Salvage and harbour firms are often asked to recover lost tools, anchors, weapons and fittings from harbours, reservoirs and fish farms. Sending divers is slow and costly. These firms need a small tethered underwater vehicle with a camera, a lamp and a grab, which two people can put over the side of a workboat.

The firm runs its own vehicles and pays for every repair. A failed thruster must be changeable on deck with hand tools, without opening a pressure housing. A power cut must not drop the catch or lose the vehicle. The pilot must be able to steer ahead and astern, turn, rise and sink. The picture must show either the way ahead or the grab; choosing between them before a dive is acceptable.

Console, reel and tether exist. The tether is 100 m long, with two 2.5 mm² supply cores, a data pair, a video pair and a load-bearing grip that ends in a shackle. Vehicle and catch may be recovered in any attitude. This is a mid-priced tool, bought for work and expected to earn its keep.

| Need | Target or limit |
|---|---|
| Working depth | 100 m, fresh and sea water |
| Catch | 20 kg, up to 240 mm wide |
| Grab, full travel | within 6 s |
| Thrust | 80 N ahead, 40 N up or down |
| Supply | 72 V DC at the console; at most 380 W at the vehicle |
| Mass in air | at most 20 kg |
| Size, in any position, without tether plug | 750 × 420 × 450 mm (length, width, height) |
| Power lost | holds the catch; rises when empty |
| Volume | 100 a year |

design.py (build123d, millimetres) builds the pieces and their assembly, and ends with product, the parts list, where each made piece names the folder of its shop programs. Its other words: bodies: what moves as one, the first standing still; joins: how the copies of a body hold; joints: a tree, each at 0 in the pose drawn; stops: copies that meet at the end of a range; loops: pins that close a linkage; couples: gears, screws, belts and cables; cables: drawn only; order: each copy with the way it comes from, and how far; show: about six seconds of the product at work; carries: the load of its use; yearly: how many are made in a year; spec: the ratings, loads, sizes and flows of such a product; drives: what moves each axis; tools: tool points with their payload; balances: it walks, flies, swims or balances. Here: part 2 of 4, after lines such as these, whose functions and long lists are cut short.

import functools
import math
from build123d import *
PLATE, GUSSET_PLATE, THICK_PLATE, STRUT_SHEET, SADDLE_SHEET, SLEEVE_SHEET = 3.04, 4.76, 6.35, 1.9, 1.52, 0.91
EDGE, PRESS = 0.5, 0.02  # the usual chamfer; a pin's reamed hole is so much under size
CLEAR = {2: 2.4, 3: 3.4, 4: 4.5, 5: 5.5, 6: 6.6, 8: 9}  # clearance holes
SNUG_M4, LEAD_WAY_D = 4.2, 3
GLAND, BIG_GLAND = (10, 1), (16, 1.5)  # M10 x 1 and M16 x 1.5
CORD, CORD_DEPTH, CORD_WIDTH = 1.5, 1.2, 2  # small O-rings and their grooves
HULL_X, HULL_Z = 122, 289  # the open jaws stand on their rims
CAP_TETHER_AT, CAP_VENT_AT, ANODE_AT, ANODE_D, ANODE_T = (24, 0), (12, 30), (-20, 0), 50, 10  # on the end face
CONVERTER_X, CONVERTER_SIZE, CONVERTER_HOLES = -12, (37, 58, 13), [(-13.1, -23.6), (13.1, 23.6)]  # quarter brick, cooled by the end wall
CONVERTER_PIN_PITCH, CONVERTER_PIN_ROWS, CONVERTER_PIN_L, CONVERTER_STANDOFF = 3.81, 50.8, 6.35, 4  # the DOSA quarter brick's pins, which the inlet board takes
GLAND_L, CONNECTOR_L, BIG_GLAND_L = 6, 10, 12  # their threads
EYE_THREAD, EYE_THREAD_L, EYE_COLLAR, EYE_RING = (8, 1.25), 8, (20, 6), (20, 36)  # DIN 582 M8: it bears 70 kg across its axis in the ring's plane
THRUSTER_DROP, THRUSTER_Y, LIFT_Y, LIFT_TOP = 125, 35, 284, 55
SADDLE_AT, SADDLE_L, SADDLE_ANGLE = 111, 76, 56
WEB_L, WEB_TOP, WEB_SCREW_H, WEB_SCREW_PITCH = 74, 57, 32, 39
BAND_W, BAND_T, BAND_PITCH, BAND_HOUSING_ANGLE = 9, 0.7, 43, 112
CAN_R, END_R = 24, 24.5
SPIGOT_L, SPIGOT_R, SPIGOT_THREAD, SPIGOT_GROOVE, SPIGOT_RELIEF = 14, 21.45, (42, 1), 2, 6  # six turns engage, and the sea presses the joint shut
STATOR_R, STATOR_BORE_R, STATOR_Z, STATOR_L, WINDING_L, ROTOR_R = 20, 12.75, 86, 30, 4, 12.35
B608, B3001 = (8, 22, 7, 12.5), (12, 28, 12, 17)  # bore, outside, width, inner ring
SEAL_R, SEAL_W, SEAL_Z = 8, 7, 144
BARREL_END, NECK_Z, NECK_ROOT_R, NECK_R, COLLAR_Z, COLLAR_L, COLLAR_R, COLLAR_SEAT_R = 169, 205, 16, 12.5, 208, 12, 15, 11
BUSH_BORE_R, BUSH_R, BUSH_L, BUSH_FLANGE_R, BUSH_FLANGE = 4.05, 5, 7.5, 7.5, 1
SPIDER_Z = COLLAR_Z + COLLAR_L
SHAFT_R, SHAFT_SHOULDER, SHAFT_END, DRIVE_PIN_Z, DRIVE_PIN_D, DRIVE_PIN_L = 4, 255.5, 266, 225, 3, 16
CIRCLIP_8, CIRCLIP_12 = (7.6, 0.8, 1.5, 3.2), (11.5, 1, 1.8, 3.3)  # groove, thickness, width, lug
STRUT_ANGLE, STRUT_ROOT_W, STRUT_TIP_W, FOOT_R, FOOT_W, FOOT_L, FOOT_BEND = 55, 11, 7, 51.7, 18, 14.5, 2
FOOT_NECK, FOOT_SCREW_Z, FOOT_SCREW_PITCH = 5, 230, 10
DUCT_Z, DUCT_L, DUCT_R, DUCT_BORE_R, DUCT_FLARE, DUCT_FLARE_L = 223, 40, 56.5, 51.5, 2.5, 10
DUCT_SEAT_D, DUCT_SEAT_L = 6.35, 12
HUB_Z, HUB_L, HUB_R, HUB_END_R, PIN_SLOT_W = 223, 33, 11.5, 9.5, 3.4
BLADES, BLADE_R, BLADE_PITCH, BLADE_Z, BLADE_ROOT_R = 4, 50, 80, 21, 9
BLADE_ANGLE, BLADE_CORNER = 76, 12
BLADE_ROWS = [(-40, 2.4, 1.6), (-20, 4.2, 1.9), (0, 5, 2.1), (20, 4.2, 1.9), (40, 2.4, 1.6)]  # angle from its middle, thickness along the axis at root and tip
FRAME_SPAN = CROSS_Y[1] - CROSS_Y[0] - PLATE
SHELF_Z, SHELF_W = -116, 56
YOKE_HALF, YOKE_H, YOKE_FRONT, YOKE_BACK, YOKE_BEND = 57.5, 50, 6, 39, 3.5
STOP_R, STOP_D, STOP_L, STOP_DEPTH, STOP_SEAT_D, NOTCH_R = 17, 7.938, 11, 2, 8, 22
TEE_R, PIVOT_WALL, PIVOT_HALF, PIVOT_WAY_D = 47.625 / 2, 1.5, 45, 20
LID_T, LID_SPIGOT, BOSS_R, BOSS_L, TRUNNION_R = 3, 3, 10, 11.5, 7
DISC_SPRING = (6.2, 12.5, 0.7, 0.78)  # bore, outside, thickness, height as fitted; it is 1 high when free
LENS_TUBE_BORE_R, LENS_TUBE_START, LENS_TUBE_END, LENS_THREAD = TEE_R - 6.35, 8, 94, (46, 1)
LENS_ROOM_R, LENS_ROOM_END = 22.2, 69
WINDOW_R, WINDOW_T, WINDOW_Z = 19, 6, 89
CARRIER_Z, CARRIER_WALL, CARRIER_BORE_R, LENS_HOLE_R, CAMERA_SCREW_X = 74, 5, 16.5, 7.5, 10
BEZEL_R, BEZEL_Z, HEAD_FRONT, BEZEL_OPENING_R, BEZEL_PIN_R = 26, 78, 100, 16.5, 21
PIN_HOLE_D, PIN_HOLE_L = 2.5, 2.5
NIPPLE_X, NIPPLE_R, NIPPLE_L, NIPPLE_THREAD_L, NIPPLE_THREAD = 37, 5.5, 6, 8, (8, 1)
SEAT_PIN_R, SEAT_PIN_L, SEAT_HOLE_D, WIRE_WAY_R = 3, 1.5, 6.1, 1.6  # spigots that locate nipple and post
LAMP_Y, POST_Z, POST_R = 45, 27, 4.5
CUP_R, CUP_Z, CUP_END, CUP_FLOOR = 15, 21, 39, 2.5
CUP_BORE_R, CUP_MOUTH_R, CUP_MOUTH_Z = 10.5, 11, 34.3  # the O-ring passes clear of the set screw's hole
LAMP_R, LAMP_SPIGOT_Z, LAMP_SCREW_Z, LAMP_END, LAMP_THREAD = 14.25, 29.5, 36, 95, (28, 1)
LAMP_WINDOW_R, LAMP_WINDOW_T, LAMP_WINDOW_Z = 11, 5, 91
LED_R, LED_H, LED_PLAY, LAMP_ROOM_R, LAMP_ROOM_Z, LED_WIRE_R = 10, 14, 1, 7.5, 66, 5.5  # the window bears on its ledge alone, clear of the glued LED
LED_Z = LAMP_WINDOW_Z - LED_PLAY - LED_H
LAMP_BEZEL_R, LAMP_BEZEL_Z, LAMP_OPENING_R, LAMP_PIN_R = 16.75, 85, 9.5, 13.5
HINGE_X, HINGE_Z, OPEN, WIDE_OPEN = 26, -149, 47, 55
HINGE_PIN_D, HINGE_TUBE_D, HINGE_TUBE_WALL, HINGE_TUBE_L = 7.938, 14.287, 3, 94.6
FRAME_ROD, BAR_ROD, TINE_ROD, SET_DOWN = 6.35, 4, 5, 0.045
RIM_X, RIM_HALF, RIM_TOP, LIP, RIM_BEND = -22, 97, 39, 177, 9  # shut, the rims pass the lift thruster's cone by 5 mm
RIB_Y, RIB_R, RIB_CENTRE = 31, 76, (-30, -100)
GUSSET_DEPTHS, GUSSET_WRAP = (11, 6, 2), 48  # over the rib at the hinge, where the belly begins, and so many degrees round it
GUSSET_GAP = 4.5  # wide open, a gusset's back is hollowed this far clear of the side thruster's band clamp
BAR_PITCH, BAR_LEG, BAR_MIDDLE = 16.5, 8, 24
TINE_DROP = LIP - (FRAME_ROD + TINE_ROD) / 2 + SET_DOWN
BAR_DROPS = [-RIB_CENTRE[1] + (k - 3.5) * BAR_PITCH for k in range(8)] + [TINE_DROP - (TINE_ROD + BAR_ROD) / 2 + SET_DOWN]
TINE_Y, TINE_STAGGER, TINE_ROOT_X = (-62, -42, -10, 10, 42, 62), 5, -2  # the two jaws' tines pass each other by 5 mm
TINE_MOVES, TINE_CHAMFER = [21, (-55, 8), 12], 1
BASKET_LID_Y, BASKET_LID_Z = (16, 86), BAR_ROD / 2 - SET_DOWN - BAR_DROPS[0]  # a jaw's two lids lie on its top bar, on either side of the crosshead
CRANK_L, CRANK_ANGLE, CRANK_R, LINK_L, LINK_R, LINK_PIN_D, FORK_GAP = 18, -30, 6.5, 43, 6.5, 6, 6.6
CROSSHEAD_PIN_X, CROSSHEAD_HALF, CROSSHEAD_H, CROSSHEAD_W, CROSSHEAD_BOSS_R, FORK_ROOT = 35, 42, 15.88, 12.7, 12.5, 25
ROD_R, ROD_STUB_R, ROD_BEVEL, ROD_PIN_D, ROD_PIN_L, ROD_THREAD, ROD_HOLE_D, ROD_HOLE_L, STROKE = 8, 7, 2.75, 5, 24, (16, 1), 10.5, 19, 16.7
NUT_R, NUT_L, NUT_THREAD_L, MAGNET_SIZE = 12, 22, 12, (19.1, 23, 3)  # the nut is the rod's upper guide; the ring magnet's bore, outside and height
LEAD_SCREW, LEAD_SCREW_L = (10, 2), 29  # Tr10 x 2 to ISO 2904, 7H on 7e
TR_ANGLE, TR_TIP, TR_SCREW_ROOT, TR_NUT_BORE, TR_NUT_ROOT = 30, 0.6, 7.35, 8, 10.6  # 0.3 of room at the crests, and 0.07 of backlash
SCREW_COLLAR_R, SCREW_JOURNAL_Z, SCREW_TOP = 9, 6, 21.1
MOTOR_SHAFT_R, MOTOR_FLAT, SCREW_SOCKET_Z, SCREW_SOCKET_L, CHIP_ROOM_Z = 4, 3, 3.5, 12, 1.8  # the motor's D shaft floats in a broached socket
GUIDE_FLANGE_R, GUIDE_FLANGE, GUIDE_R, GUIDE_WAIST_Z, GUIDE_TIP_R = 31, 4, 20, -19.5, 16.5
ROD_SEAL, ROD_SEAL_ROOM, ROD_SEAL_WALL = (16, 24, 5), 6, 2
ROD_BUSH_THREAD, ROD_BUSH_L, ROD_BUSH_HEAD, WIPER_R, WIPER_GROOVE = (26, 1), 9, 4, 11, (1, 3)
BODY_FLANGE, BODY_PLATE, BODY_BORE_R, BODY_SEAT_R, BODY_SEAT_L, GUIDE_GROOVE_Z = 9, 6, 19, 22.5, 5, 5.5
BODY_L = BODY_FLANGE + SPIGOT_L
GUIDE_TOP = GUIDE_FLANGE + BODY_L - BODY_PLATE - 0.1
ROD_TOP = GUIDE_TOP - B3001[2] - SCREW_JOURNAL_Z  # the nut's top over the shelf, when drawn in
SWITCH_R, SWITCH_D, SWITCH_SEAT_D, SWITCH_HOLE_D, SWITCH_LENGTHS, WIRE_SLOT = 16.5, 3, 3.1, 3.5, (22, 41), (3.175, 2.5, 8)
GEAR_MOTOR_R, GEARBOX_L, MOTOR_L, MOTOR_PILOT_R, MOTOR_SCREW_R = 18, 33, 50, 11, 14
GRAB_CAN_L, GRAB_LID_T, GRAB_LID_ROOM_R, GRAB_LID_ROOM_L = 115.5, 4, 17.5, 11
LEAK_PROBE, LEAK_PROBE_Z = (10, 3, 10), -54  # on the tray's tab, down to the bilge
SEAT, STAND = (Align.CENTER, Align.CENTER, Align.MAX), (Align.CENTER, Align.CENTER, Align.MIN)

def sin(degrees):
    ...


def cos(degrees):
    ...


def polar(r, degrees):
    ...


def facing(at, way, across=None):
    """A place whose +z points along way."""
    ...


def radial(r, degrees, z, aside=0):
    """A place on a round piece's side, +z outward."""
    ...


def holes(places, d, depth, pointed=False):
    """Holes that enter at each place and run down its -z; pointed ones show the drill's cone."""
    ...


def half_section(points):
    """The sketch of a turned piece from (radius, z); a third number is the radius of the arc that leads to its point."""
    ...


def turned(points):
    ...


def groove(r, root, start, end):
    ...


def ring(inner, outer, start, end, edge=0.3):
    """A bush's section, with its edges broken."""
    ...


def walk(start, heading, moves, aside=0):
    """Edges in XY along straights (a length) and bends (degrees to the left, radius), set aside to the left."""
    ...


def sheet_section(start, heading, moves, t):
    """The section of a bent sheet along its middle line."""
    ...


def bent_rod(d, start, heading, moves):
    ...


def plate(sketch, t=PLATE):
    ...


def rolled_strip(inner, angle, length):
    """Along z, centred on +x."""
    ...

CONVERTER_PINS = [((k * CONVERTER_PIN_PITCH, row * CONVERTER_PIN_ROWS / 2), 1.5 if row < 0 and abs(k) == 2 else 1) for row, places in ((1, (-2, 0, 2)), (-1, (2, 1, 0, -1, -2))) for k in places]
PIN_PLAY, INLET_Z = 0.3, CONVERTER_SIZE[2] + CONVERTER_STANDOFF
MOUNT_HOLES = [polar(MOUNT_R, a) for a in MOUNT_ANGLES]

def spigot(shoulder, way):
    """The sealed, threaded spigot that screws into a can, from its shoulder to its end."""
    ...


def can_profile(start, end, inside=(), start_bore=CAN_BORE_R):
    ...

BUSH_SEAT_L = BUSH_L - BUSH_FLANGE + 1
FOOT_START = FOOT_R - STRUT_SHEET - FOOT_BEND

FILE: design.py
def strut_sketch(reach):
    """Hub and four tapered struts, with their feet out to reach."""
    with BuildSketch() as cross:
        Circle(COLLAR_R + 1)
        half = [(COLLAR_R - 2, STRUT_ROOT_W / 2), (FOOT_START - FOOT_NECK - 3, STRUT_TIP_W / 2), (FOOT_START - 2, FOOT_W / 2), (reach, FOOT_W / 2)]
        with PolarLocations(0, 4):
            Polygon(*[(x, -y) for x, y in half], *half[::-1], align=None)
        Circle(COLLAR_SEAT_R + 0.2, mode=Mode.SUBTRACT)
    return cross.sketch


def foot_screws(r, z):
    return [radial(r, 90 * k, z, side * FOOT_SCREW_PITCH / 2) for k in range(4) for side in (1, -1)]


def make_strut_cross():
    with BuildPart() as cross:
        extrude(strut_sketch(FOOT_START), amount=STRUT_SHEET, dir=(0, 0, 1))
        foot = sheet_section((FOOT_START, STRUT_SHEET / 2), 0, [(90, FOOT_BEND + STRUT_SHEET / 2), FOOT_L - FOOT_BEND - STRUT_SHEET], STRUT_SHEET)
        for k in range(4):
            extrude(Rot(0, 0, 90 * k) * Location(Plane.XZ) * foot, amount=FOOT_W / 2, both=True)
        holes(foot_screws(FOOT_R, FOOT_SCREW_Z - SPIDER_Z), CLEAR[3], STRUT_SHEET)
    return cross.part


DUCT_PROFILE = [(DUCT_BORE_R + 1.5, 0), (DUCT_R - 1, 0), (DUCT_R, 1), (DUCT_R, DUCT_L - EDGE), (DUCT_R - EDGE, DUCT_L), (DUCT_BORE_R + DUCT_FLARE, DUCT_L),
                (DUCT_BORE_R, DUCT_L - DUCT_FLARE_L), (DUCT_BORE_R, 2)]


DUCT_SEAT_SPAN = FOOT_W + 1


def make_duct():
    with BuildPart() as duct:
        revolve(half_section(DUCT_PROFILE), Axis.Z)
        with BuildSketch():  # flat seats for the struts' feet
            with PolarLocations(FOOT_R - DUCT_SEAT_D / 2, 4):
                SlotCenterToCenter(DUCT_SEAT_SPAN, DUCT_SEAT_D, rotation=90)
        extrude(amount=DUCT_SEAT_L, mode=Mode.SUBTRACT)
        holes(foot_screws(DUCT_R, FOOT_SCREW_Z - DUCT_Z), CLEAR[3], 6)
    return duct.part


def blade_height(angle, hand):
    return BLADE_Z + hand * BLADE_PITCH * angle / 360


def blade_plane(angle):
    return Plane(origin=(0, 0, 0), x_dir=polar(1, angle), z_dir=polar(1, angle - 90))


def propeller_blank(hand):
    """As cast: a hub with four screw blades, right-handed for 1."""
    tip = BLADE_R + 4
    with BuildPart() as blade:
        for angle, root_t, tip_t in BLADE_ROWS:
            z = blade_height(angle, hand)
            with BuildSketch(blade_plane(angle)):
                Polygon((BLADE_ROOT_R, z - root_t / 2), (tip, z - tip_t / 2), (tip, z + tip_t / 2), (BLADE_ROOT_R, z + root_t / 2), align=None)
        loft()
        with BuildSketch() as plan:
            Polygon((0, 0), polar(2 * BLADE_R, -BLADE_ANGLE / 2), polar(2 * BLADE_R, BLADE_ANGLE / 2), align=None)
            Circle(BLADE_R, mode=Mode.INTERSECT)
            fillet([v for v in plan.vertices() if v.X > 1], BLADE_CORNER)
        extrude(amount=HUB_L, mode=Mode.INTERSECT)
    with BuildPart() as propeller:
        revolve(half_section([(0, 0), (HUB_R - 1, 0), (HUB_R, 1), (HUB_R, HUB_L - 1.5), (HUB_END_R, HUB_L), (0, HUB_L)]), Axis.Z)
        with PolarLocations(0, BLADES, 45):
            add(blade.part)
        Box(DRIVE_PIN_L + 1.5, PIN_SLOT_W, DRIVE_PIN_Z + DRIVE_PIN_D / 2 - HUB_Z, align=STAND, mode=Mode.SUBTRACT)
    return propeller.part


PROPELLER_BORE = 8.03


def propeller(hand):
    with BuildPart() as piece:
        add(propeller_blank(hand))
        holes([Pos(0, 0, HUB_L)], PROPELLER_BORE, HUB_L)
    return piece.part


def make_right_propeller():
    return propeller(1)


def make_left_propeller():
    return propeller(-1)


SADDLE_R = CAN_R + SADDLE_SHEET


def make_saddle_strip():
    return rolled_strip(CAN_R, SADDLE_ANGLE, SADDLE_L)


def make_saddle_web():
    with BuildSketch() as web:
        with Locations((0, SADDLE_R)):
            Rectangle(WEB_L, WEB_TOP - SADDLE_R, align=(Align.CENTER, Align.MIN))
        fillet(web.vertices().group_by(Axis.Y)[-1], 2)
        with Locations((-WEB_L / 2, SADDLE_R), (WEB_L / 2, SADDLE_R)):
            Rectangle(WEB_L - BAND_PITCH + BAND_W + 1, 2, mode=Mode.SUBTRACT)  # the bands slide in here
        with Locations((-WEB_SCREW_PITCH / 2, WEB_SCREW_H), (WEB_SCREW_PITCH / 2, WEB_SCREW_H)):
            Circle(SNUG_M4 / 2, mode=Mode.SUBTRACT)
    return plate(web.sketch)


# ---------------------------------------------------------------- Camera head: z along the line of sight, x along the pivot

PIVOT_WAY, NIPPLE_SEAT = Pos(0, 0, TEE_R), Pos(NIPPLE_X, 0, TEE_R)


def make_pivot_tube():
    with BuildPart() as tube:
        with BuildSketch(Plane.YZ):
            Circle(TEE_R)
            Circle(TEE_R - PIVOT_WALL, mode=Mode.SUBTRACT)
        extrude(amount=PIVOT_HALF, both=True)
        holes([PIVOT_WAY], PIVOT_WAY_D, 10)
        holes([NIPPLE_SEAT], SEAT_HOLE_D, 5)
    return tube.part


def window_seat(r, z, end):
    """The bore round a window, with its O-ring groove, from the mouth inward."""
    return [(r + 0.35, end), (r + 0.05, end - EDGE), *groove(r + 0.05, r + CORD_DEPTH, z + 1 + CORD_WIDTH, z + 1)]


def bezel_thread(outside, thread, start, end):
    r = thread[0] / 2
    return [(outside, start), (r - 0.8, start), (r - 0.8, start + 2), (r, start + 2), (r, end - 0.7), (r - 0.7, end)]


LENS_TUBE_PROFILE = [(LENS_TUBE_BORE_R, LENS_ROOM_END), (LENS_ROOM_R, LENS_ROOM_END), (LENS_ROOM_R, LENS_TUBE_START), (TEE_R, LENS_TUBE_START),
                     *bezel_thread(TEE_R, LENS_THREAD, BEZEL_Z - EDGE, LENS_TUBE_END), *window_seat(WINDOW_R, WINDOW_Z, LENS_TUBE_END), (WINDOW_R + 0.05, CARRIER_Z), (LENS_TUBE_BORE_R, CARRIER_Z)]
POST_SEAT, CUP_SEAT, COPE_R = radial(TEE_R, 90, POST_Z), radial(CUP_R, -90, POST_Z), TEE_R + 0.02


def make_camera_tube():
    with BuildPart() as tube:
        revolve(half_section(LENS_TUBE_PROFILE), Axis.Z)
        Cylinder(COPE_R, 3 * TEE_R, rotation=(0, 90, 0), mode=Mode.SUBTRACT)  # coped to the pivot tube
        holes([POST_SEAT], SEAT_HOLE_D, 8)
    return tube.part


def pivot_lid(end):
    r = TEE_R - PIVOT_WALL - 0.1
    return [(r - EDGE, -LID_SPIGOT), (r, EDGE - LID_SPIGOT), (r, 0), (TEE_R, 0), (TEE_R, LID_T - 1), (TEE_R - 1, LID_T), (BOSS_R, LID_T), (BOSS_R, end - EDGE), (BOSS_R - EDGE, end)]


CLAMP_CAP_PROFILE = [(0, -LID_SPIGOT), *pivot_lid(BOSS_L), (0, BOSS_L)]
CLAMP_CAP_TAP, STOP_PIN_HOLE = 9.5, Pos(STOP_R, 0, LID_T)
TRUNNION_END, TRUNNION_THREAD_L = YOKE_HALF + PLATE + EDGE - PIVOT_HALF, 9
CABLE_CAP_ROOM_R = 20
CABLE_CAP_PROFILE = [(3, 0), (CABLE_CAP_ROOM_R, 0), (CABLE_CAP_ROOM_R, -LID_SPIGOT), *pivot_lid(YOKE_HALF - PIVOT_HALF - 0.3), (TRUNNION_R, YOKE_HALF - PIVOT_HALF - 0.3), (TRUNNION_R, TRUNNION_END - 0.3),
                     (TRUNNION_R - 0.3, TRUNNION_END), (3, TRUNNION_END)]


def make_clamp_cap():
    with BuildPart() as cap:
        revolve(half_section(CLAMP_CAP_PROFILE), Axis.Z)
        holes([Pos(0, 0, BOSS_L)], 6, CLAMP_CAP_TAP)
        holes([STOP_PIN_HOLE], STOP_SEAT_D, STOP_DEPTH)
    return cap.part


def make_stop_pin():
    with BuildPart() as pin:
        Cylinder(STOP_D / 2, STOP_L, align=STAND)
    return pin.part


def make_cable_cap():
    with BuildPart() as cap:
        revolve(half_section(CABLE_CAP_PROFILE), Axis.Z)
        holes([Pos(0, 0, TRUNNION_END)], GLAND[0], TRUNNION_THREAD_L)
    return cap.part


NIPPLE_PROFILE = [(WIRE_WAY_R, -SEAT_PIN_L), (SEAT_PIN_R - 0.3, -SEAT_PIN_L), (SEAT_PIN_R, 0.3 - SEAT_PIN_L), (SEAT_PIN_R, 0), (NIPPLE_R, 0),
                  *bezel_thread(NIPPLE_R, NIPPLE_THREAD, NIPPLE_L, NIPPLE_L + NIPPLE_THREAD_L), (WIRE_WAY_R, NIPPLE_L + NIPPLE_THREAD_L)]
POST_L = LAMP_Y - CUP_R - TEE_R
POST_PROFILE = [*NIPPLE_PROFILE[:4], (POST_R, 0), (POST_R, POST_L), *[(r, POST_L - z) for r, z in NIPPLE_PROFILE[3::-1]]]


def make_test_nipple():
    return turned(NIPPLE_PROFILE)


def make_lamp_post():
    return turned(POST_PROFILE)


def cup_profile(bore=CUP_BORE_R):
    lead = 2 * (CUP_MOUTH_R - bore)
    return [(0, CUP_Z), (CUP_R - 1, CUP_Z), (CUP_R, CUP_Z + 1), (CUP_R, CUP_END - 0.3), (CUP_R - 0.3, CUP_END), (CUP_MOUTH_R + 0.3, CUP_END), (CUP_MOUTH_R, CUP_END - EDGE),
            (CUP_MOUTH_R, CUP_MOUTH_Z), (bore, CUP_MOUTH_Z - lead), (bore, CUP_Z + CUP_FLOOR), (0, CUP_Z + CUP_FLOOR)]


CUP_SCREW, CUP_SEAT_L = radial(CUP_R, 195, LAMP_SCREW_Z), SEAT_PIN_L + 0.3


def make_lamp_cup():
    with BuildPart() as cup:
        revolve(half_section(cup_profile()), Axis.Z)
        holes([CUP_SEAT], SEAT_HOLE_D, CUP_SEAT_L, pointed=True)
        holes([CUP_SEAT], 2 * WIRE_WAY_R, CUP_R - CUP_BORE_R + 1)
        holes([CUP_SCREW], 3, CUP_R - CUP_MOUTH_R + 1)
    return cup.part


LAMP_SPIGOT_R, LAMP_COLLAR_R, LAMP_GROOVE_Z = CUP_BORE_R - 0.05, CUP_MOUTH_R - 0.1, LAMP_SPIGOT_Z + 1.2
LAMP_PROFILE = [(LAMP_ROOM_R, LAMP_SPIGOT_Z), (LAMP_SPIGOT_R - 0.3, LAMP_SPIGOT_Z), (LAMP_SPIGOT_R, LAMP_SPIGOT_Z + 0.3),
                *groove(LAMP_SPIGOT_R, CUP_BORE_R - CORD_DEPTH, LAMP_GROOVE_Z, LAMP_GROOVE_Z + CORD_WIDTH), *groove(LAMP_SPIGOT_R, CUP_R - 5, LAMP_SCREW_Z - 1.6, LAMP_SCREW_Z + 1.6)[:3],
                (LAMP_COLLAR_R, LAMP_SCREW_Z + 1.6), (LAMP_COLLAR_R, CUP_END), (LAMP_R, CUP_END), *bezel_thread(LAMP_R, LAMP_THREAD, LAMP_BEZEL_Z - EDGE, LAMP_END),
                *window_seat(LAMP_WINDOW_R, LAMP_WINDOW_Z, LAMP_END), (LAMP_WINDOW_R + 0.05, LAMP_WINDOW_Z), (LED_R, LAMP_WINDOW_Z), (LED_R, LED_Z), (0, LED_Z),
                (0, LAMP_ROOM_Z), (LAMP_ROOM_R, LAMP_ROOM_Z)]
LED_WIRE_HOLE = Pos(0, -LED_WIRE_R, LED_Z)


def make_lamp_body():
    with BuildPart() as body:
        revolve(half_section(LAMP_PROFILE), Axis.Z)
        holes([LED_WIRE_HOLE], LEAD_WAY_D, LED_Z - LAMP_ROOM_Z)
    return body.part


def bezel_profile(outside, start, thread, seat, opening):
    r = thread[0] / 2
    return [(r + 0.3, start), (outside - EDGE, start), (outside, start + EDGE), (outside, HEAD_FRONT - 1), (outside - 1, HEAD_FRONT), (opening + 1, HEAD_FRONT),
            (opening, HEAD_FRONT - 1), (opening, seat), (r + 0.2, seat), (r + 0.2, seat - 2), (r, seat - 2), (r, start + 0.3)]


CAMERA_BEZEL_PROFILE = bezel_profile(BEZEL_R, BEZEL_Z, LENS_THREAD, WINDOW_Z + WINDOW_T, BEZEL_OPENING_R)
LAMP_BEZEL_PROFILE = bezel_profile(LAMP_BEZEL_R, LAMP_BEZEL_Z, LAMP_THREAD, LAMP_WINDOW_Z + LAMP_WINDOW_T, LAMP_OPENING_R)


def pin_holes(r):
    return [Pos(*polar(r, 60 + 90 * k), HEAD_FRONT) for k in range(4)]


def bezel(profile, pin_r):
    with BuildPart() as piece:
        revolve(half_section(profile), Axis.Z)
        holes(pin_holes(pin_r), PIN_HOLE_D, PIN_HOLE_L)  # for a pin spanner
    return piece.part


def make_camera_bezel():
    return bezel(CAMERA_BEZEL_PROFILE, BEZEL_PIN_R)


def make_lamp_bezel():
    return bezel(LAMP_BEZEL_PROFILE, LAMP_PIN_R)


CARRIER_PROFILE = [(LENS_HOLE_R, CARRIER_Z), (WINDOW_R - EDGE, CARRIER_Z), (WINDOW_R, CARRIER_Z + EDGE), (WINDOW_R, WINDOW_Z), (CARRIER_BORE_R, WINDOW_Z),
                   (CARRIER_BORE_R, CARRIER_Z + CARRIER_WALL), (LENS_HOLE_R, CARRIER_Z + CARRIER_WALL)]
CARRIER_TAPS = [facing((x, 0, CARRIER_Z), (0, 0, -1)) for x in (-CAMERA_SCREW_X, CAMERA_SCREW_X)]


def make_camera_carrier():
    with BuildPart() as carrier:
        revolve(half_section(CARRIER_PROFILE), Axis.Z)
        holes(CARRIER_TAPS, 2, CARRIER_WALL)
    return carrier.part


# ---------------------------------------------------------------- Grab drive: z up

GRAB_CAN_PROFILE = can_profile(0, GRAB_CAN_L)
GRAB_LID_PROFILE = [(GRAB_LID_ROOM_R, -SPIGOT_L), *spigot(0, -1)[::-1], (CAN_R, 0), (CAN_R, GRAB_LID_T - 1), (CAN_R - 1, GRAB_LID_T), (0, GRAB_LID_T),
                    (0, GRAB_LID_ROOM_L - SPIGOT_L), (GRAB_LID_ROOM_R, GRAB_LID_ROOM_L - SPIGOT_L)]
GRAB_LID_WALL = GRAB_LID_T + SPIGOT_L - GRAB_LID_ROOM_L
GRAB_LID_PINS = [Pos(x, 0, GRAB_LID_T) for x in (-GRAB_LID_ROOM_R, GRAB_LID_ROOM_R)]


def make_grab_can():
    return turned(GRAB_CAN_PROFILE)


def make_grab_lid():
    with BuildPart() as lid:
        revolve(half_section(GRAB_LID_PROFILE), Axis.Z)
        holes([Pos(0, 0, GRAB_LID_T)], GLAND[0], GRAB_LID_WALL)
        holes(GRAB_LID_PINS, PIN_HOLE_D, PIN_HOLE_L)
    return lid.part


BODY_PROFILE = [(BODY_SEAT_R + 0.5, 0), (GUIDE_FLANGE_R - EDGE, 0), (GUIDE_FLANGE_R, EDGE), (GUIDE_FLANGE_R, BODY_FLANGE - EDGE), (GUIDE_FLANGE_R - EDGE, BODY_FLANGE),
                *spigot(BODY_FLANGE, 1), (MOTOR_PILOT_R + 0.35, BODY_L), (MOTOR_PILOT_R + 0.05, BODY_L - 0.3), (MOTOR_PILOT_R + 0.05, BODY_L - BODY_PLATE),
                (BODY_BORE_R, BODY_L - BODY_PLATE), (BODY_BORE_R, BODY_SEAT_L + EDGE), (BODY_BORE_R + EDGE, BODY_SEAT_L), (BODY_SEAT_R, BODY_SEAT_L), (BODY_SEAT_R, 1.2)]
MOTOR_SCREWS = [polar(MOTOR_SCREW_R, 45 + 90 * k) for k in range(4)]
MOTOR_SCREW_SEAT, MOTOR_COUNTERBORE = BODY_L - BODY_PLATE + 3.2, 8
SWITCH_AT, SWITCH_TOP = [(0, SWITCH_R), (0, -SWITCH_R)], GUIDE_FLANGE + BODY_L - WIRE_SLOT[1]  # the switches hang from the body into the guide
SWITCH_DEPTHS = [GUIDE_TOP - SWITCH_TOP + length + 1 for length in SWITCH_LENGTHS]


def make_grab_body():
    with BuildPart() as body:
        revolve(half_section(BODY_PROFILE), Axis.Z)
        holes([Pos(*at, BODY_FLANGE) for at in MOUNT_HOLES], 4, BODY_FLANGE)
        holes([Pos(*at, BODY_L) for at in MOTOR_SCREWS], CLEAR[3], BODY_PLATE)
        holes([Pos(*at, MOTOR_SCREW_SEAT) for at in MOTOR_SCREWS], MOTOR_COUNTERBORE, BODY_PLATE)
        holes([Pos(*at, BODY_L) for at in SWITCH_AT], SWITCH_SEAT_D, BODY_PLATE)
        with BuildSketch(Plane.XY.offset(BODY_L)):  # the limit switches' wires pass under the motor
            with PolarLocations(SWITCH_R + WIRE_SLOT[2] / 2, 2, 90):
                SlotCenterToCenter(WIRE_SLOT[2], WIRE_SLOT[0])
        extrude(amount=-WIRE_SLOT[1], mode=Mode.SUBTRACT)
    return body.part


GUIDE_STOP, GUIDE_SEAT, GUIDE_WAY_R = ROD_TOP - NUT_L - STROKE, GUIDE_TOP - B3001[2], ROD_R + 0.25  # the rod touches no aluminium
ROD_SEAL_Z = GUIDE_STOP - ROD_SEAL_WALL
GUIDE_END = ROD_SEAL_Z - ROD_SEAL_ROOM - ROD_BUSH_L
GUIDE_THREAD_END, ROD_BUSH_R, GUIDE_PILOT_R = GUIDE_END + ROD_BUSH_L + EDGE, ROD_BUSH_THREAD[0] / 2, BODY_SEAT_R - 0.05
GUIDE_PROFILE = [(ROD_BUSH_R + 0.3, GUIDE_END), (GUIDE_TIP_R - EDGE, GUIDE_END), (GUIDE_TIP_R, GUIDE_END + EDGE), (GUIDE_TIP_R, GUIDE_WAIST_Z + GUIDE_TIP_R - GUIDE_R), (GUIDE_R, GUIDE_WAIST_Z),
                 (GUIDE_R, 0), (GUIDE_FLANGE_R - EDGE, 0), (GUIDE_FLANGE_R, EDGE), (GUIDE_FLANGE_R, GUIDE_FLANGE - EDGE), (GUIDE_FLANGE_R - EDGE, GUIDE_FLANGE), (GUIDE_PILOT_R, GUIDE_FLANGE),
                 *groove(GUIDE_PILOT_R, BODY_SEAT_R - CORD_DEPTH, GUIDE_GROOVE_Z, GUIDE_GROOVE_Z + CORD_WIDTH), (GUIDE_PILOT_R, GUIDE_FLANGE + BODY_SEAT_L - 0.5),
                 (GUIDE_PILOT_R - 0.3, GUIDE_FLANGE + BODY_SEAT_L - 0.2), (BODY_BORE_R - 0.1, GUIDE_FLANGE + BODY_SEAT_L - 0.2), (BODY_BORE_R - 0.1, GUIDE_TOP),
                 (B3001[1] / 2 + 0.3, GUIDE_TOP), (B3001[1] / 2, GUIDE_TOP - 0.3), (B3001[1] / 2, GUIDE_SEAT), (NUT_R + 0.3, GUIDE_SEAT), (NUT_R, GUIDE_SEAT - 0.3), (NUT_R, GUIDE_STOP),
                 (GUIDE_WAY_R, GUIDE_STOP), (GUIDE_WAY_R, ROD_SEAL_Z), (ROD_SEAL[1] / 2, ROD_SEAL_Z), (ROD_SEAL[1] / 2, GUIDE_THREAD_END + 1), (ROD_BUSH_R - 0.54 * ROD_BUSH_THREAD[1], GUIDE_THREAD_END),
                 *groove(ROD_BUSH_R, ROD_BUSH_R + 0.2, GUIDE_THREAD_END, GUIDE_THREAD_END - 2)[1:], (ROD_BUSH_R, GUIDE_END + 0.3)]

def make_rod_guide():
    with BuildPart() as guide:
        revolve(half_section(GUIDE_PROFILE), Axis.Z)
        holes([Pos(*at, GUIDE_FLANGE) for at in MOUNT_HOLES], CLEAR[4], GUIDE_FLANGE)
        for at, depth in zip(SWITCH_AT, SWITCH_DEPTHS):
            holes([Pos(*at, GUIDE_TOP)], SWITCH_HOLE_D, depth)
    return guide.part


ROD_BUSH_BORE_R, WIPER_Z = ROD_R + 0.06, [z - ROD_BUSH_HEAD for z in WIPER_GROOVE]
ROD_BUSH_PROFILE = [(WIPER_R - 1.3, -ROD_BUSH_HEAD), (GUIDE_TIP_R - EDGE, -ROD_BUSH_HEAD), (GUIDE_TIP_R, EDGE - ROD_BUSH_HEAD), *bezel_thread(GUIDE_TIP_R, ROD_BUSH_THREAD, 0, ROD_BUSH_L),
                    (ROD_BUSH_BORE_R + 0.3, ROD_BUSH_L), (ROD_BUSH_BORE_R, ROD_BUSH_L - 0.3), (ROD_BUSH_BORE_R, WIPER_Z[1]), *groove(WIPER_R - 1.3, WIPER_R, *WIPER_Z[::-1])[1:]]
ROD_BUSH_PINS = [facing((side * (WIPER_R + GUIDE_TIP_R) / 2, 0, -ROD_BUSH_HEAD), (0, 0, -1)) for side in (1, -1)]


def make_rod_bush():
    """The rod's lower guide; it shuts the seal's groove and carries the wiper. Its shoulder lies on z = 0."""
    with BuildPart() as bush:
        revolve(half_section(ROD_BUSH_PROFILE), Axis.Z)
        holes(ROD_BUSH_PINS, PIN_HOLE_D, PIN_HOLE_L)  # for a pin spanner
    return bush.part


SCREW_CLIP_Z, SOCKET_R, SOCKET_FLAT = SCREW_JOURNAL_Z + B3001[2], MOTOR_SHAFT_R + 0.03, MOTOR_FLAT + 0.03
LEAD_SCREW_PROFILE = [(0, -LEAD_SCREW_L), (3.7, -LEAD_SCREW_L), (LEAD_SCREW[0] / 2, 1.3 - LEAD_SCREW_L), *groove(LEAD_SCREW[0] / 2, 3.6, -4, 0)[:3], (SCREW_COLLAR_R, 0),
                      (SCREW_COLLAR_R, SCREW_JOURNAL_Z - 1), (8, SCREW_JOURNAL_Z - 1), (8, SCREW_JOURNAL_Z), (B3001[0] / 2, SCREW_JOURNAL_Z),
                      *groove(B3001[0] / 2, CIRCLIP_12[0] / 2, SCREW_CLIP_Z, SCREW_CLIP_Z + 1.1), (B3001[0] / 2, SCREW_TOP - EDGE), (B3001[0] / 2 - EDGE, SCREW_TOP),
                      (SOCKET_R + 0.3, SCREW_TOP), (SOCKET_R, SCREW_TOP - 0.3), (SOCKET_R, SCREW_SOCKET_Z + SCREW_SOCKET_L), (0, SCREW_SOCKET_Z + SCREW_SOCKET_L)]
SOCKET_PILOT, SOCKET_PILOT_D = Pos((SOCKET_FLAT - SOCKET_R) / 2, 0, SCREW_SOCKET_Z + SCREW_SOCKET_L), 2 * MOTOR_SHAFT_R - 1


def socket_sketch():
    with BuildSketch() as flatted:
        Circle(SOCKET_R)
        with Locations((SOCKET_FLAT, 0)):
            Rectangle(SOCKET_R, 2 * SOCKET_R, align=(Align.MIN, Align.CENTER), mode=Mode.SUBTRACT)
    return flatted.sketch


def trapezoid_thread(crest, root, start, end):
    """Cuts the right-handed groove from the diameter of the crests to that of the root; it crosses +x at start."""
    pitch, past = LEAD_SCREW[1], crest / 2 + math.copysign(0.3, crest - root)
    wide = TR_TIP / 2 + abs(past - root / 2) * math.tan(math.radians(TR_ANGLE / 2))
    with BuildPart() as turn:
        with BuildLine() as path:
            Helix(pitch, pitch, root / 2)
        sweep(half_section([(root / 2, -TR_TIP / 2), (past, -wide), (past, wide), (root / 2, TR_TIP / 2)]), path=path.line, is_frenet=True)
    for k in range(math.ceil((end - start) / pitch)):
        add(turn.part.moved(Pos(0, 0, start + k * pitch)), mode=Mode.SUBTRACT)


def make_lead_screw():
    with BuildPart() as screw:
        revolve(half_section(LEAD_SCREW_PROFILE), Axis.Z)
        trapezoid_thread(LEAD_SCREW[0], TR_SCREW_ROOT, -LEAD_SCREW_L - 2, -3)
        holes([SOCKET_PILOT], SOCKET_PILOT_D, SOCKET_PILOT.position.Z - CHIP_ROOM_Z)
        with BuildSketch(Plane.XY.offset(SCREW_SOCKET_Z)):
            add(socket_sketch())
        extrude(amount=SCREW_SOCKET_L, mode=Mode.SUBTRACT)
    return screw.part


NUT_SLIDE_R, MAGNET_SEAT_R, MAGNET_Z, NUT_SOCKET_END = NUT_R - 0.03, MAGNET_SIZE[0] / 2 - 0.05, -MAGNET_SIZE[2] - 0.2, -NUT_THREAD_L - 2
NUT_PROFILE = [(ROD_R + 0.3, -NUT_L), (NUT_SLIDE_R - EDGE, -NUT_L), (NUT_SLIDE_R, EDGE - NUT_L), (NUT_SLIDE_R, MAGNET_Z - 0.3), (NUT_SLIDE_R - 0.3, MAGNET_Z), (MAGNET_SEAT_R, MAGNET_Z),
               (MAGNET_SEAT_R, -0.3), (MAGNET_SEAT_R - 0.3, 0), (TR_NUT_ROOT / 2 + 0.2, 0), (TR_NUT_BORE / 2, -1.5), (TR_NUT_BORE / 2, -NUT_THREAD_L),
               *groove(ROD_R, ROD_R + 0.2, -NUT_THREAD_L, NUT_SOCKET_END)[1:], (ROD_R, 0.3 - NUT_L)]


def make_lead_nut():
    with BuildPart() as nut:
        revolve(half_section(NUT_PROFILE), Axis.Z)
        trapezoid_thread(TR_NUT_BORE, TR_NUT_ROOT, -NUT_THREAD_L - 2, 2)
    return nut.part


def crank_pin(opening):
    """The port crank's pin, across and up from the hull axes."""
    x, z = polar(CRANK_L, CRANK_ANGLE + opening)
    return HINGE_X + x, HINGE_Z + z


def crosshead_height(opening):
    x, z = crank_pin(opening)
    return z - math.sqrt(LINK_L**2 - (x - CROSSHEAD_PIN_X) ** 2)


ROD_PIN_Z = crosshead_height(WIDE_OPEN) - SHELF_Z - ROD_TOP  # counted from the nut's top, as is the whole rod
ROD_SHOULDER, ROD_END, ROD_THREAD_END = ROD_PIN_Z + CROSSHEAD_H / 2, ROD_PIN_Z - CROSSHEAD_H / 2, 2 - NUT_L
ROD_PIN = radial(ROD_STUB_R, 90, ROD_PIN_Z)


def rod_profile(r=ROD_R):
    """Bevelled at 20 degrees for seal and wiper."""
    stub, bevel = ROD_STUB_R - 0.015, ROD_BEVEL * (r - ROD_STUB_R) / (ROD_R - ROD_STUB_R)
    return [(0, ROD_END), (stub - EDGE, ROD_END), (stub, ROD_END + EDGE), (stub, ROD_SHOULDER), (r, ROD_SHOULDER + bevel), *bezel_thread(r, ROD_THREAD, -NUT_L, -NUT_THREAD_L),
            (ROD_HOLE_D / 2, -NUT_THREAD_L), (ROD_HOLE_D / 2, -NUT_THREAD_L - ROD_HOLE_L), (0, -NUT_THREAD_L - ROD_HOLE_L - 0.3 * ROD_HOLE_D)]


def make_push_rod():
    with BuildPart() as rod:
        revolve(half_section(rod_profile()), Axis.Z)
        holes([ROD_PIN], ROD_PIN_D, 2 * ROD_STUB_R)
    return rod.part


def crosshead_sketch():
    with BuildSketch() as outline:
        Rectangle(2 * CROSSHEAD_HALF, CROSSHEAD_W)
        Circle(CROSSHEAD_BOSS_R)
        fillet([v for v in outline.vertices() if abs(v.X) < CROSSHEAD_BOSS_R and abs(v.Y) > 1], CROSSHEAD_W / 2)
    return outline.sketch


CROSSHEAD_EYES = [facing((x, CROSSHEAD_W / 2, 0), (0, 1, 0)) for x in (-CROSSHEAD_PIN_X, CROSSHEAD_PIN_X)]
CROSSHEAD_BORE, CROSSHEAD_PIN = Pos(0, 0, CROSSHEAD_H / 2), radial(CROSSHEAD_BOSS_R, 90, 0)


def make_crosshead():
    """z along the rod, y along the pins."""
    with BuildPart() as crosshead:
        extrude(crosshead_sketch(), amount=CROSSHEAD_H / 2, both=True)
        with BuildSketch():
            with PolarLocations(FORK_ROOT, 2):
                SlotOverall(CROSSHEAD_HALF, FORK_GAP, align=(Align.MIN, Align.CENTER))
        extrude(amount=CROSSHEAD_H, both=True, mode=Mode.SUBTRACT)
        holes([CROSSHEAD_BORE], 2 * ROD_STUB_R, CROSSHEAD_H)
        holes(CROSSHEAD_EYES, LINK_PIN_D, CROSSHEAD_W)
        holes([CROSSHEAD_PIN], ROD_PIN_D - PRESS, 2 * CROSSHEAD_BOSS_R)
    return crosshead.part


def make_link():
    with BuildSketch() as link:
        with Locations((LINK_L / 2, 0)):
            SlotCenterToCenter(LINK_L, 2 * LINK_R)
        with Locations((0, 0), (LINK_L, 0)):
            Circle(LINK_PIN_D / 2, mode=Mode.SUBTRACT)
    return plate(link.sketch, THICK_PLATE)


PIN_R, PIN_GRIP = LINK_PIN_D / 2 - 0.025, CROSSHEAD_W + 0.3
E_CLIP = (5, 11, 4.1, 0.7)  # groove, outside, gap, thickness
LINK_PIN_PROFILE = [(0, -PIN_GRIP - 2.5), (PIN_R - 0.4, -PIN_GRIP - 2.5), (PIN_R, -PIN_GRIP - 2.1), *groove(PIN_R, E_CLIP[0] / 2, -PIN_GRIP - 0.8, -PIN_GRIP), (PIN_R, 0), (4.5, 0), (4.5, 1.5), (4, 2), (0, 2)]


def make_link_pin():
    return turned(LINK_PIN_PROFILE)


# ---------------------------------------------------------------- Jaws

HINGE_PIN_ENDS, HINGE_TAP_DEPTH = [Pos(0, 0, FRAME_SPAN / 2), facing((0, 0, -FRAME_SPAN / 2), (0, 0, -1))], 12
HINGE_PIN_PROFILE = [(0, -FRAME_SPAN / 2), *ring(0, HINGE_PIN_D / 2, -FRAME_SPAN / 2, FRAME_SPAN / 2, 0.4)[1:5], (0, FRAME_SPAN / 2)]
HINGE_TUBE_MOUTH = [(HINGE_TUBE_D / 2, 0), (BUSH_R + 0.3, 0), (BUSH_R, 0.3), (BUSH_R, BUSH_SEAT_L), (HINGE_TUBE_D / 2 - HINGE_TUBE_WALL, BUSH_SEAT_L)]
HINGE_TUBE_PROFILE = [(r, end * (HINGE_TUBE_L / 2 - z)) for end in (1, -1) for r, z in HINGE_TUBE_MOUTH[::end]]
HINGE_TUBE_ENDS = [Pos(0, 0, HINGE_TUBE_L / 2), facing((0, 0, -HINGE_TUBE_L / 2), (0, 0, -1))]


def make_hinge_pin():
    with BuildPart() as pin:
        revolve(half_section(HINGE_PIN_PROFILE), Axis.Z)
        holes(HINGE_PIN_ENDS, 5, HINGE_TAP_DEPTH)
    return pin.part


def make_hinge_tube():
    return turned(HINGE_TUBE_PROFILE)


def make_crank():
    with BuildSketch() as crank:
        Rectangle(CRANK_L, 2 * CRANK_R, align=(Align.MIN, Align.CENTER))
        with Locations((CRANK_L, 0)):
            Circle(CRANK_R)
            Circle(LINK_PIN_D / 2, mode=Mode.SUBTRACT)
        Circle(HINGE_TUBE_D / 2, mode=Mode.SUBTRACT)
    return plate(crank.sketch)


def make_gusset():
    """From the hinge's axis, +x along the rib's straight; the belly bends toward -y."""
    back, (root, knee, tip) = FRAME_ROD / 2 + 0.02, GUSSET_DEPTHS
    straight = HINGE_TUBE_D / 2 + rib_path()[2][0]
    belly = lambda share, depth: Vector(straight, -RIB_R) + Vector(*polar(RIB_R + back + depth, 90 - share * GUSSET_WRAP))
    thruster = Vector(HULL_X - HINGE_X, -THRUSTER_DROP - HINGE_Z).rotate(Axis.Z, -WIDE_OPEN - rib_path()[1])
    with BuildSketch() as gusset:
        with BuildLine():
            Polyline(belly(0, 0), (-HINGE_TUBE_D / 2 - 2, back), (-HINGE_TUBE_D / 2, back + root / 2), (0, back + root), belly(0, knee))
            ThreePointArc(belly(0, knee), belly(0.5, (knee + tip) / 2), belly(1, tip))
            Line(belly(1, tip), belly(1, 0))
            ThreePointArc(belly(1, 0), belly(0.5, 0), belly(0, 0))
        make_face()
        Circle(HINGE_TUBE_D / 2, mode=Mode.SUBTRACT)
        with Locations(thruster):
            Circle(CAN_R + BAND_T + GUSSET_GAP, mode=Mode.SUBTRACT)
    return plate(gusset.sketch, GUSSET_PLATE)


RIM_SIDE = LIP - RIM_TOP - RIM_BEND
RIM_PATH = (-RIM_HALF, -RIM_TOP), -90, [RIM_SIDE, (90, RIM_BEND), 2 * (RIM_HALF - RIM_BEND), (90, RIM_BEND), RIM_SIDE]


def rib_path():
    """From the hinge tube on a tangent round the basket's belly, and on a tangent to the lip."""
    (cx, cz), lip = RIB_CENTRE, (RIM_X - RIB_CENTRE[0], -LIP - RIB_CENTRE[1])
    first, last = math.hypot(cx, cz), math.hypot(*lip)
    heading = math.degrees(math.atan2(cz, cx) + math.asin(RIB_R / first))
    leaves = math.degrees(math.atan2(lip[1], lip[0]) + math.acos(RIB_R / last)) - 90
    tangent = lambda reach: math.sqrt(reach**2 - RIB_R**2)
    return polar(HINGE_TUBE_D / 2, heading), heading, [tangent(first) - HINGE_TUBE_D / 2, (leaves - heading, RIB_R), tangent(last) - FRAME_ROD / 2]


def inside_rib(x, z):
    """How far a point of the jaw's section lies inside the rib's middle line."""
    heading, dx, dz = rib_path()[1], x - RIB_CENTRE[0], z - RIB_CENTRE[1]
    if math.degrees(math.atan2(dz, dx)) > heading + 90:
        return x * sin(heading) - z * cos(heading)
    return RIB_R - math.hypot(dx, dz)


@functools.cache
def bar_path(drop):
    """A bar from side to side of the rim, bowed until it lies against the ribs."""
    leg, flat, deep = BAR_LEG + FRAME_ROD / 2, 5.0, 89.0
    for _ in range(30):
        angle = (flat + deep) / 2
        r = (RIM_HALF - BAR_MIDDLE / 2 - leg * cos(angle)) / sin(angle)
        crown = RIM_X + leg * sin(angle) + r * (1 - cos(angle))
        near = [(RIB_Y + k / 20, crown - r + math.sqrt(r**2 - (RIB_Y + k / 20 - BAR_MIDDLE / 2) ** 2)) for k in range(-60, 1)]
        gap = min(math.hypot(max(inside_rib(x, -drop), 0), y - RIB_Y) for y, x in near)
        flat, deep = (angle, deep) if gap > (FRAME_ROD + BAR_ROD) / 2 else (flat, angle)
    start = (RIM_X + FRAME_ROD / 2 * sin(angle), FRAME_ROD / 2 * cos(angle) - RIM_HALF)
    return start, 90 - angle, [BAR_LEG, (angle, r), BAR_MIDDLE, (angle, r), BAR_LEG]


TINE_PATH = (TINE_ROOT_X, -TINE_DROP), 180, TINE_MOVES
BAR_ROWS = {"Top bar": [0], "Shoulder bar": [1], "Flank bar": [2, 5], "Belly bar": [3, 4], "Lower bar": [6], "Chin bar": [7], "Lip bar": [8]}


def bar(name):
    return bent_rod(BAR_ROD, *bar_path(BAR_DROPS[BAR_ROWS[name][-1]]))


def make_rim():
    return bent_rod(FRAME_ROD, *RIM_PATH)


def make_rib():
    return bent_rod(FRAME_ROD, *rib_path())


def make_top_bar():
    return bar("Top bar")


def make_shoulder_bar():
    return bar("Shoulder bar")


def make_flank_bar():
    return bar("Flank bar")


def make_belly_bar():
    return bar("Belly bar")


def make_lower_bar():
    return bar("Lower bar")


def make_chin_bar():
    return bar("Chin bar")


def make_lip_bar():
    return bar("Lip bar")


def make_basket_lid():
    """From the top bar's crest to the plane of the rim."""
    edge, (start, end) = walk(*bar_path(BAR_DROPS[0])), BASKET_LID_Y
    corners = [edge[-1] @ 1, Vector(RIM_X, RIM_HALF), Vector(RIM_X, -RIM_HALF), edge[0] @ 0]
    with BuildSketch() as lid:
        add(Face(Wire([*edge, *[Edge.make_line(a, b) for a, b in zip(corners, corners[1:])]])))
        with Locations((0, start)):
            Rectangle(2 * RIM_HALF, end - start, align=(Align.CENTER, Align.MIN), mode=Mode.INTERSECT)
        fillet(lid.vertices().group_by(Axis.X)[0], 2)
    return plate(lid.sketch, SLEEVE_SHEET)


def make_tine():
    with BuildPart() as tine:
        add(bent_rod(TINE_ROD, *TINE_PATH))
        chamfer(tine.faces().filter_by(GeomType.PLANE).edges(), TINE_CHAMFER)
    return tine.part


# ---------------------------------------------------------------- Bought parts

SOCKET_HEADS = {2: (3.8, 1.5), 3: (5.5, 2.5), 4: (7, 3), 5: (8.5, 4), 6: (10, 5)}  # head, key
BUTTON_M3 = (3, 5.7, 1.65, 2)  # thread, head, its height, key
HEXAGONS = {3: (5.5, 2.4, 4), 4: (7, 3.2, 5), 5: (8, 3.5, 0), 6: (10, 4, 7), 8: (13, 5.3, 0)}  # across flats, height of head or nut, lock nut


def hexagon(across, z, height):
    with BuildPart() as piece:
        corner, edge = across / 2 / cos(30) + 0.01, 0.05 * across
        revolve(half_section([(0, z), (across / 2 - 0.05, z), (corner, z + edge), (corner, z + height - edge), (across / 2 - 0.05, z + height), (0, z + height)]), Axis.Z)
        with BuildSketch(Plane.XY.offset(z)):
            RegularPolygon(across / 2, 6, major_radius=False)
        extrude(amount=height, mode=Mode.INTERSECT)
    return piece.part


def shank(d, length):
    return [(0, -length), (0.38 * d, -length), (d / 2, 0.12 * d - length), (d / 2, 0)]


def socket(key, top, depth):
    with BuildSketch(Plane.XY.offset(top - depth)) as sketch:
        RegularPolygon(key / 2, 6, major_radius=False)
    return sketch.sketch


def make_cap_screw(d, length):
    head, key = SOCKET_HEADS[d]
    with BuildPart() as screw:
        revolve(half_section([*shank(d, length), (head / 2, 0), (head / 2, 0.9 * d), (0.45 * head, d), (0, d)]), Axis.Z)
        extrude(socket(key, d, 0.55 * d), amount=d, mode=Mode.SUBTRACT)
    return screw.part


def make_button_screw(length):
    d, head, high, key = BUTTON_M3
    with BuildPart() as screw:
        revolve(half_section([*shank(d, length), (head / 2, 0), (head / 2, 0.25), (0.2 * head, high, 0.55 * head), (0, high)]), Axis.Z)
        extrude(socket(key, high, 1), amount=d, mode=Mode.SUBTRACT)
    return screw.part


def make_set_screw(d, length):
    with BuildPart() as screw:
        revolve(half_section([*shank(d, length), (0, 0)]), Axis.Z)
        extrude(socket(d / 2, 0, d / 2), amount=d, mode=Mode.SUBTRACT)
    return screw.part


def make_hex_bolt(d, length):
    with BuildPart() as bolt:
        revolve(half_section([*shank(d, length), (0, 0)]), Axis.Z)
        add(hexagon(HEXAGONS[d][0], 0, HEXAGONS[d][1]))
    return bolt.part


def make_lock_nut(d):
    across, height = HEXAGONS[d][0], HEXAGONS[d][2]
    body = 5.2 if d == 6 else HEXAGONS[d][1]
    with BuildPart() as nut:
        add(hexagon(across, 0, body))
        revolve(half_section([(0, body), (0.47 * across, body), (0.47 * across, height - 0.7), (0.4 * across, height), (0, height)]), Axis.Z)
        holes([Pos(0, 0, height)], d, height)
    return nut.part


def make_washer(bore, outside, t):
    return turned([(bore / 2, 0), (outside / 2, 0), (outside / 2, t), (bore / 2, t)])


def make_disc_spring():
    bore, outside, t, high = DISC_SPRING
    return turned([(bore / 2, high - t), (outside / 2, 0), (outside / 2, t), (bore / 2, high)])


def make_dowel(d, length):
    return turned([(0, 0), *ring(0, d / 2, 0, length)[1:5], (0, length)])


def make_o_ring(bore, cord):
    with BuildPart() as seal:
        Torus((bore + cord) / 2, cord / 2)
    return seal.part


def make_inner_ring(size):
    return turned(ring(size[0] / 2, size[3] / 2, 0, size[2]))


def make_outer_ring(size):
    """With its shields, which lie a little under the faces."""
    inner, rim, outer, w = size[3] / 2 + 0.02, size[1] / 2 - 1.6, size[1] / 2, size[2]
    return turned([(inner, 0.3), (rim, 0.3), (rim, 0), *ring(0, outer, 0, w)[1:5], (rim, w), (rim, w - 0.3), (inner, w - 0.3)])


def make_circlip(size):
    r, t, width, lug = size[0] / 2, *size[1:]
    with BuildPart() as clip:
        with BuildSketch():
            with Locations((0, 0.2 * width)):
                Circle(r + 0.8 * width)
            Rectangle(1.7 * r, r + lug, align=(Align.CENTER, Align.MAX))
            Circle(r + lug, mode=Mode.INTERSECT)
            Circle(r, mode=Mode.SUBTRACT)
            Rectangle(0.5 * r, 3 * r, align=(Align.CENTER, Align.MAX), mode=Mode.SUBTRACT)
            with Locations(polar(r + lug / 2, -68), polar(r + lug / 2, -112)):
                Circle(0.6, mode=Mode.SUBTRACT)
        extrude(amount=t)
    return clip.part


def make_e_clip():
    bore, outside, gap, t = E_CLIP
    with BuildPart() as clip:
        with BuildSketch():
            Circle(outside / 2)
            Circle(bore / 2, mode=Mode.SUBTRACT)
            Rectangle(outside, gap, align=(Align.MIN, Align.CENTER), mode=Mode.SUBTRACT)
        extrude(amount=t)
    return clip.part


def make_flanged_bush():
    end, r = BUSH_FLANGE - BUSH_L, BUSH_BORE_R
    return turned([(r, end), (BUSH_R - 0.4, end), (BUSH_R, end + 0.8), (BUSH_R, 0), (BUSH_FLANGE_R, 0), (BUSH_FLANGE_R, BUSH_FLANGE), (r + 0.3, BUSH_FLANGE), (r, BUSH_FLANGE - 0.3)])


def make_rod_seal():
    """Its heel lies on z = 0, and its lips open toward the sea."""
    r, outer, h = ROD_SEAL[0] / 2, ROD_SEAL[1] / 2, ROD_SEAL[2]
    middle = (r + outer) / 2
    return turned([(r + 0.3, 0), (outer - 0.3, 0), (outer - 0.2, 0.4 * h), (outer + 0.1, 0.8 * h), (outer - 0.5, h), (middle + 0.8, h), (middle, 0.55 * h), (middle - 0.8, h),
                   (r + 0.5, h), (r - 0.1, 0.8 * h), (r + 0.2, 0.4 * h)])


def make_rod_wiper():
    low, high = WIPER_Z
    return turned([(ROD_R - 0.1, -ROD_BUSH_HEAD), (ROD_R + 0.6, -ROD_BUSH_HEAD), (WIPER_R - 1.4, low), (WIPER_R, low), (WIPER_R, high), (ROD_R + 0.6, high), (ROD_R + 0.5, low)])


def make_shaft_seal():
    """Its lip opens toward the oil, at z = 0."""
    return turned([(SEAL_R - 0.3, 0), (SEAL_R, 0.7), (SEAL_R, SEAL_W - 0.7), (SEAL_R - 0.3, SEAL_W), (5, SEAL_W), (5, 5), (SHAFT_R - 0.1, 2), (4.8, 0.5), (5.8, 0.5), (5.8, 5), (6.8, 5), (6.8, 0)])


def make_stator():
    a, b, coil = STATOR_BORE_R, STATOR_R - 1.5, STATOR_BORE_R + 1.3
    return turned([(a, 0), (coil, 0), (coil, 1 - WINDING_L), (coil + 1, -WINDING_L), (coil + 3.4, -WINDING_L), (b, 1 - WINDING_L), (b, 0), (STATOR_R, 0), (STATOR_R, STATOR_L), (b, STATOR_L),
                   (b, STATOR_L + WINDING_L - 1), (coil + 3.4, STATOR_L + WINDING_L), (coil + 1, STATOR_L + WINDING_L), (coil, STATOR_L + WINDING_L - 1), (coil, STATOR_L), (a, STATOR_L)])


def make_rotor():
    with BuildPart() as rotor:
        revolve(half_section(ring(SHAFT_R + 0.02, ROTOR_R, -1, STATOR_L + 1)), Axis.Z)
        with Locations((0, 0, STATOR_L / 2)), PolarLocations(ROTOR_R, 14):
            Box(4, 0.5, 2 * STATOR_L, mode=Mode.SUBTRACT)  # between the magnets
    return rotor.part


def make_gear_motor():
    end = -GEARBOX_L - MOTOR_L
    with BuildPart() as motor:
        revolve(half_section([(0, end - 2), (5.7, end - 2), (5.7, end), (GEAR_MOTOR_R - 1, end), (GEAR_MOTOR_R - 0.1, end + 1), (GEAR_MOTOR_R - 0.1, -GEARBOX_L), (GEAR_MOTOR_R, -GEARBOX_L),
                              (GEAR_MOTOR_R, 0), (MOTOR_PILOT_R, 0), (MOTOR_PILOT_R, 2.5), (4.05, 2.5), (4.05, -7), (0, -7)]), Axis.Z)
        with Locations((11.8, 0, end), (-11.8, 0, end)):
            Box(0.5, 3.2, 6, align=SEAT)  # terminals
        holes([Pos(*at) for at in MOTOR_SCREWS], 3, 7)
    return motor.part


def make_gear_motor_shaft():
    with BuildPart() as shaft:
        revolve(half_section([(0, -7), (MOTOR_SHAFT_R, -7), (MOTOR_SHAFT_R, 19.6), (MOTOR_SHAFT_R - 0.4, 20), (0, 20)]), Axis.Z)
        with Locations((MOTOR_FLAT + 4, 0, 5)):
            Box(8, 8, 15, align=STAND, mode=Mode.SUBTRACT)  # the flat
    return shaft.part


def make_threaded_rod(d, length):
    return turned([*shank(d, length), (0, 0)])


def make_converter():
    """Its base plate lies on z = 0."""
    with BuildPart() as converter:
        Box(*CONVERTER_SIZE, align=STAND)
        with Locations(*CONVERTER_HOLES):
            Cylinder(3, INLET_Z, align=STAND)
        for at, d in CONVERTER_PINS:
            with Locations((*at, CONVERTER_SIZE[2])):
                Cylinder(d / 2, CONVERTER_PIN_L, align=STAND)
        holes([Pos(*at, INLET_Z) for at in CONVERTER_HOLES], CLEAR[3], INLET_Z)
    return converter.part


def make_lift_eye():
    """Its collar seats on z = 0, and its ring lies in the xz plane."""
    (collar, high), (inner, outer) = EYE_COLLAR, EYE_RING
    wire = (outer - inner) / 2
    with BuildPart() as eye:
        revolve(half_section([(0, 0), (collar / 2, 0), (collar / 2, 0.45 * high), (0.28 * wire, high), (0, high)]), Axis.Z)
        with Locations(Location((0, 0, outer / 2 + 0.1), (90, 0, 0))):
            Torus((outer - wire) / 2, wire / 2)
        holes([facing((0, 0, 0), (0, 0, -1))], EYE_THREAD[0], outer / 2)
    return eye.part


def make_depth_sensor():
    with BuildPart() as sensor:
        revolve(half_section([*shank(BIG_GLAND[0], BIG_GLAND_L), (0, 0)]), Axis.Z)
        add(hexagon(19, 0, 7))
        holes([Pos(0, 0, 7)], 4, 3)
    return sensor.part


def make_leak_probe():
    with BuildPart() as probe:
        Box(*LEAK_PROBE, align=(Align.CENTER, Align.MAX, Align.CENTER))
    return probe.part


def make_anode():
    return turned(ring(CLEAR[5] / 2, ANODE_D / 2, 0, ANODE_T, EDGE))


def penetrator(thread, length, steps, cable):
    """A threaded body on z = 0, then hexagons (across flats, height) on a neck."""
    top = sum(height + 1 for _, height in steps) - 1
    with BuildPart() as body:
        revolve(half_section([*shank(thread[0], length), (cable / 2 + 1.5, 0), (cable / 2 + 1.5, top), (0, top)]), Axis.Z)
        z = 0
        for across, height in steps:
            add(hexagon(across, z, height))
            z += height + 1
        holes([Pos(0, 0, top)], cable + 0.2, top + length)
    return body.part


def make_gland():
    return penetrator(GLAND, GLAND_L, [(14, 4), (14, 11)], 5)


def make_connector(thread, length, across, lead=5):
    """A bulkhead socket with the lead's plug and its locking sleeve; the mated pair is one body, bored for the lead"""
    r = across / 2 - EDGE
    with BuildPart() as pair:
        revolve(half_section([*shank(thread[0], length), (r - EDGE, 0), (r - EDGE, 5), (r, 5), (r, 15), (r - 1, 16), (lead / 2 + 2, 16), (lead / 2 + 1, 22), (0, 22)]), Axis.Z)
        add(hexagon(across, 0, 4))
        holes([Pos(0, 0, 22)], lead + 0.2, 22 + length)
    return pair.part
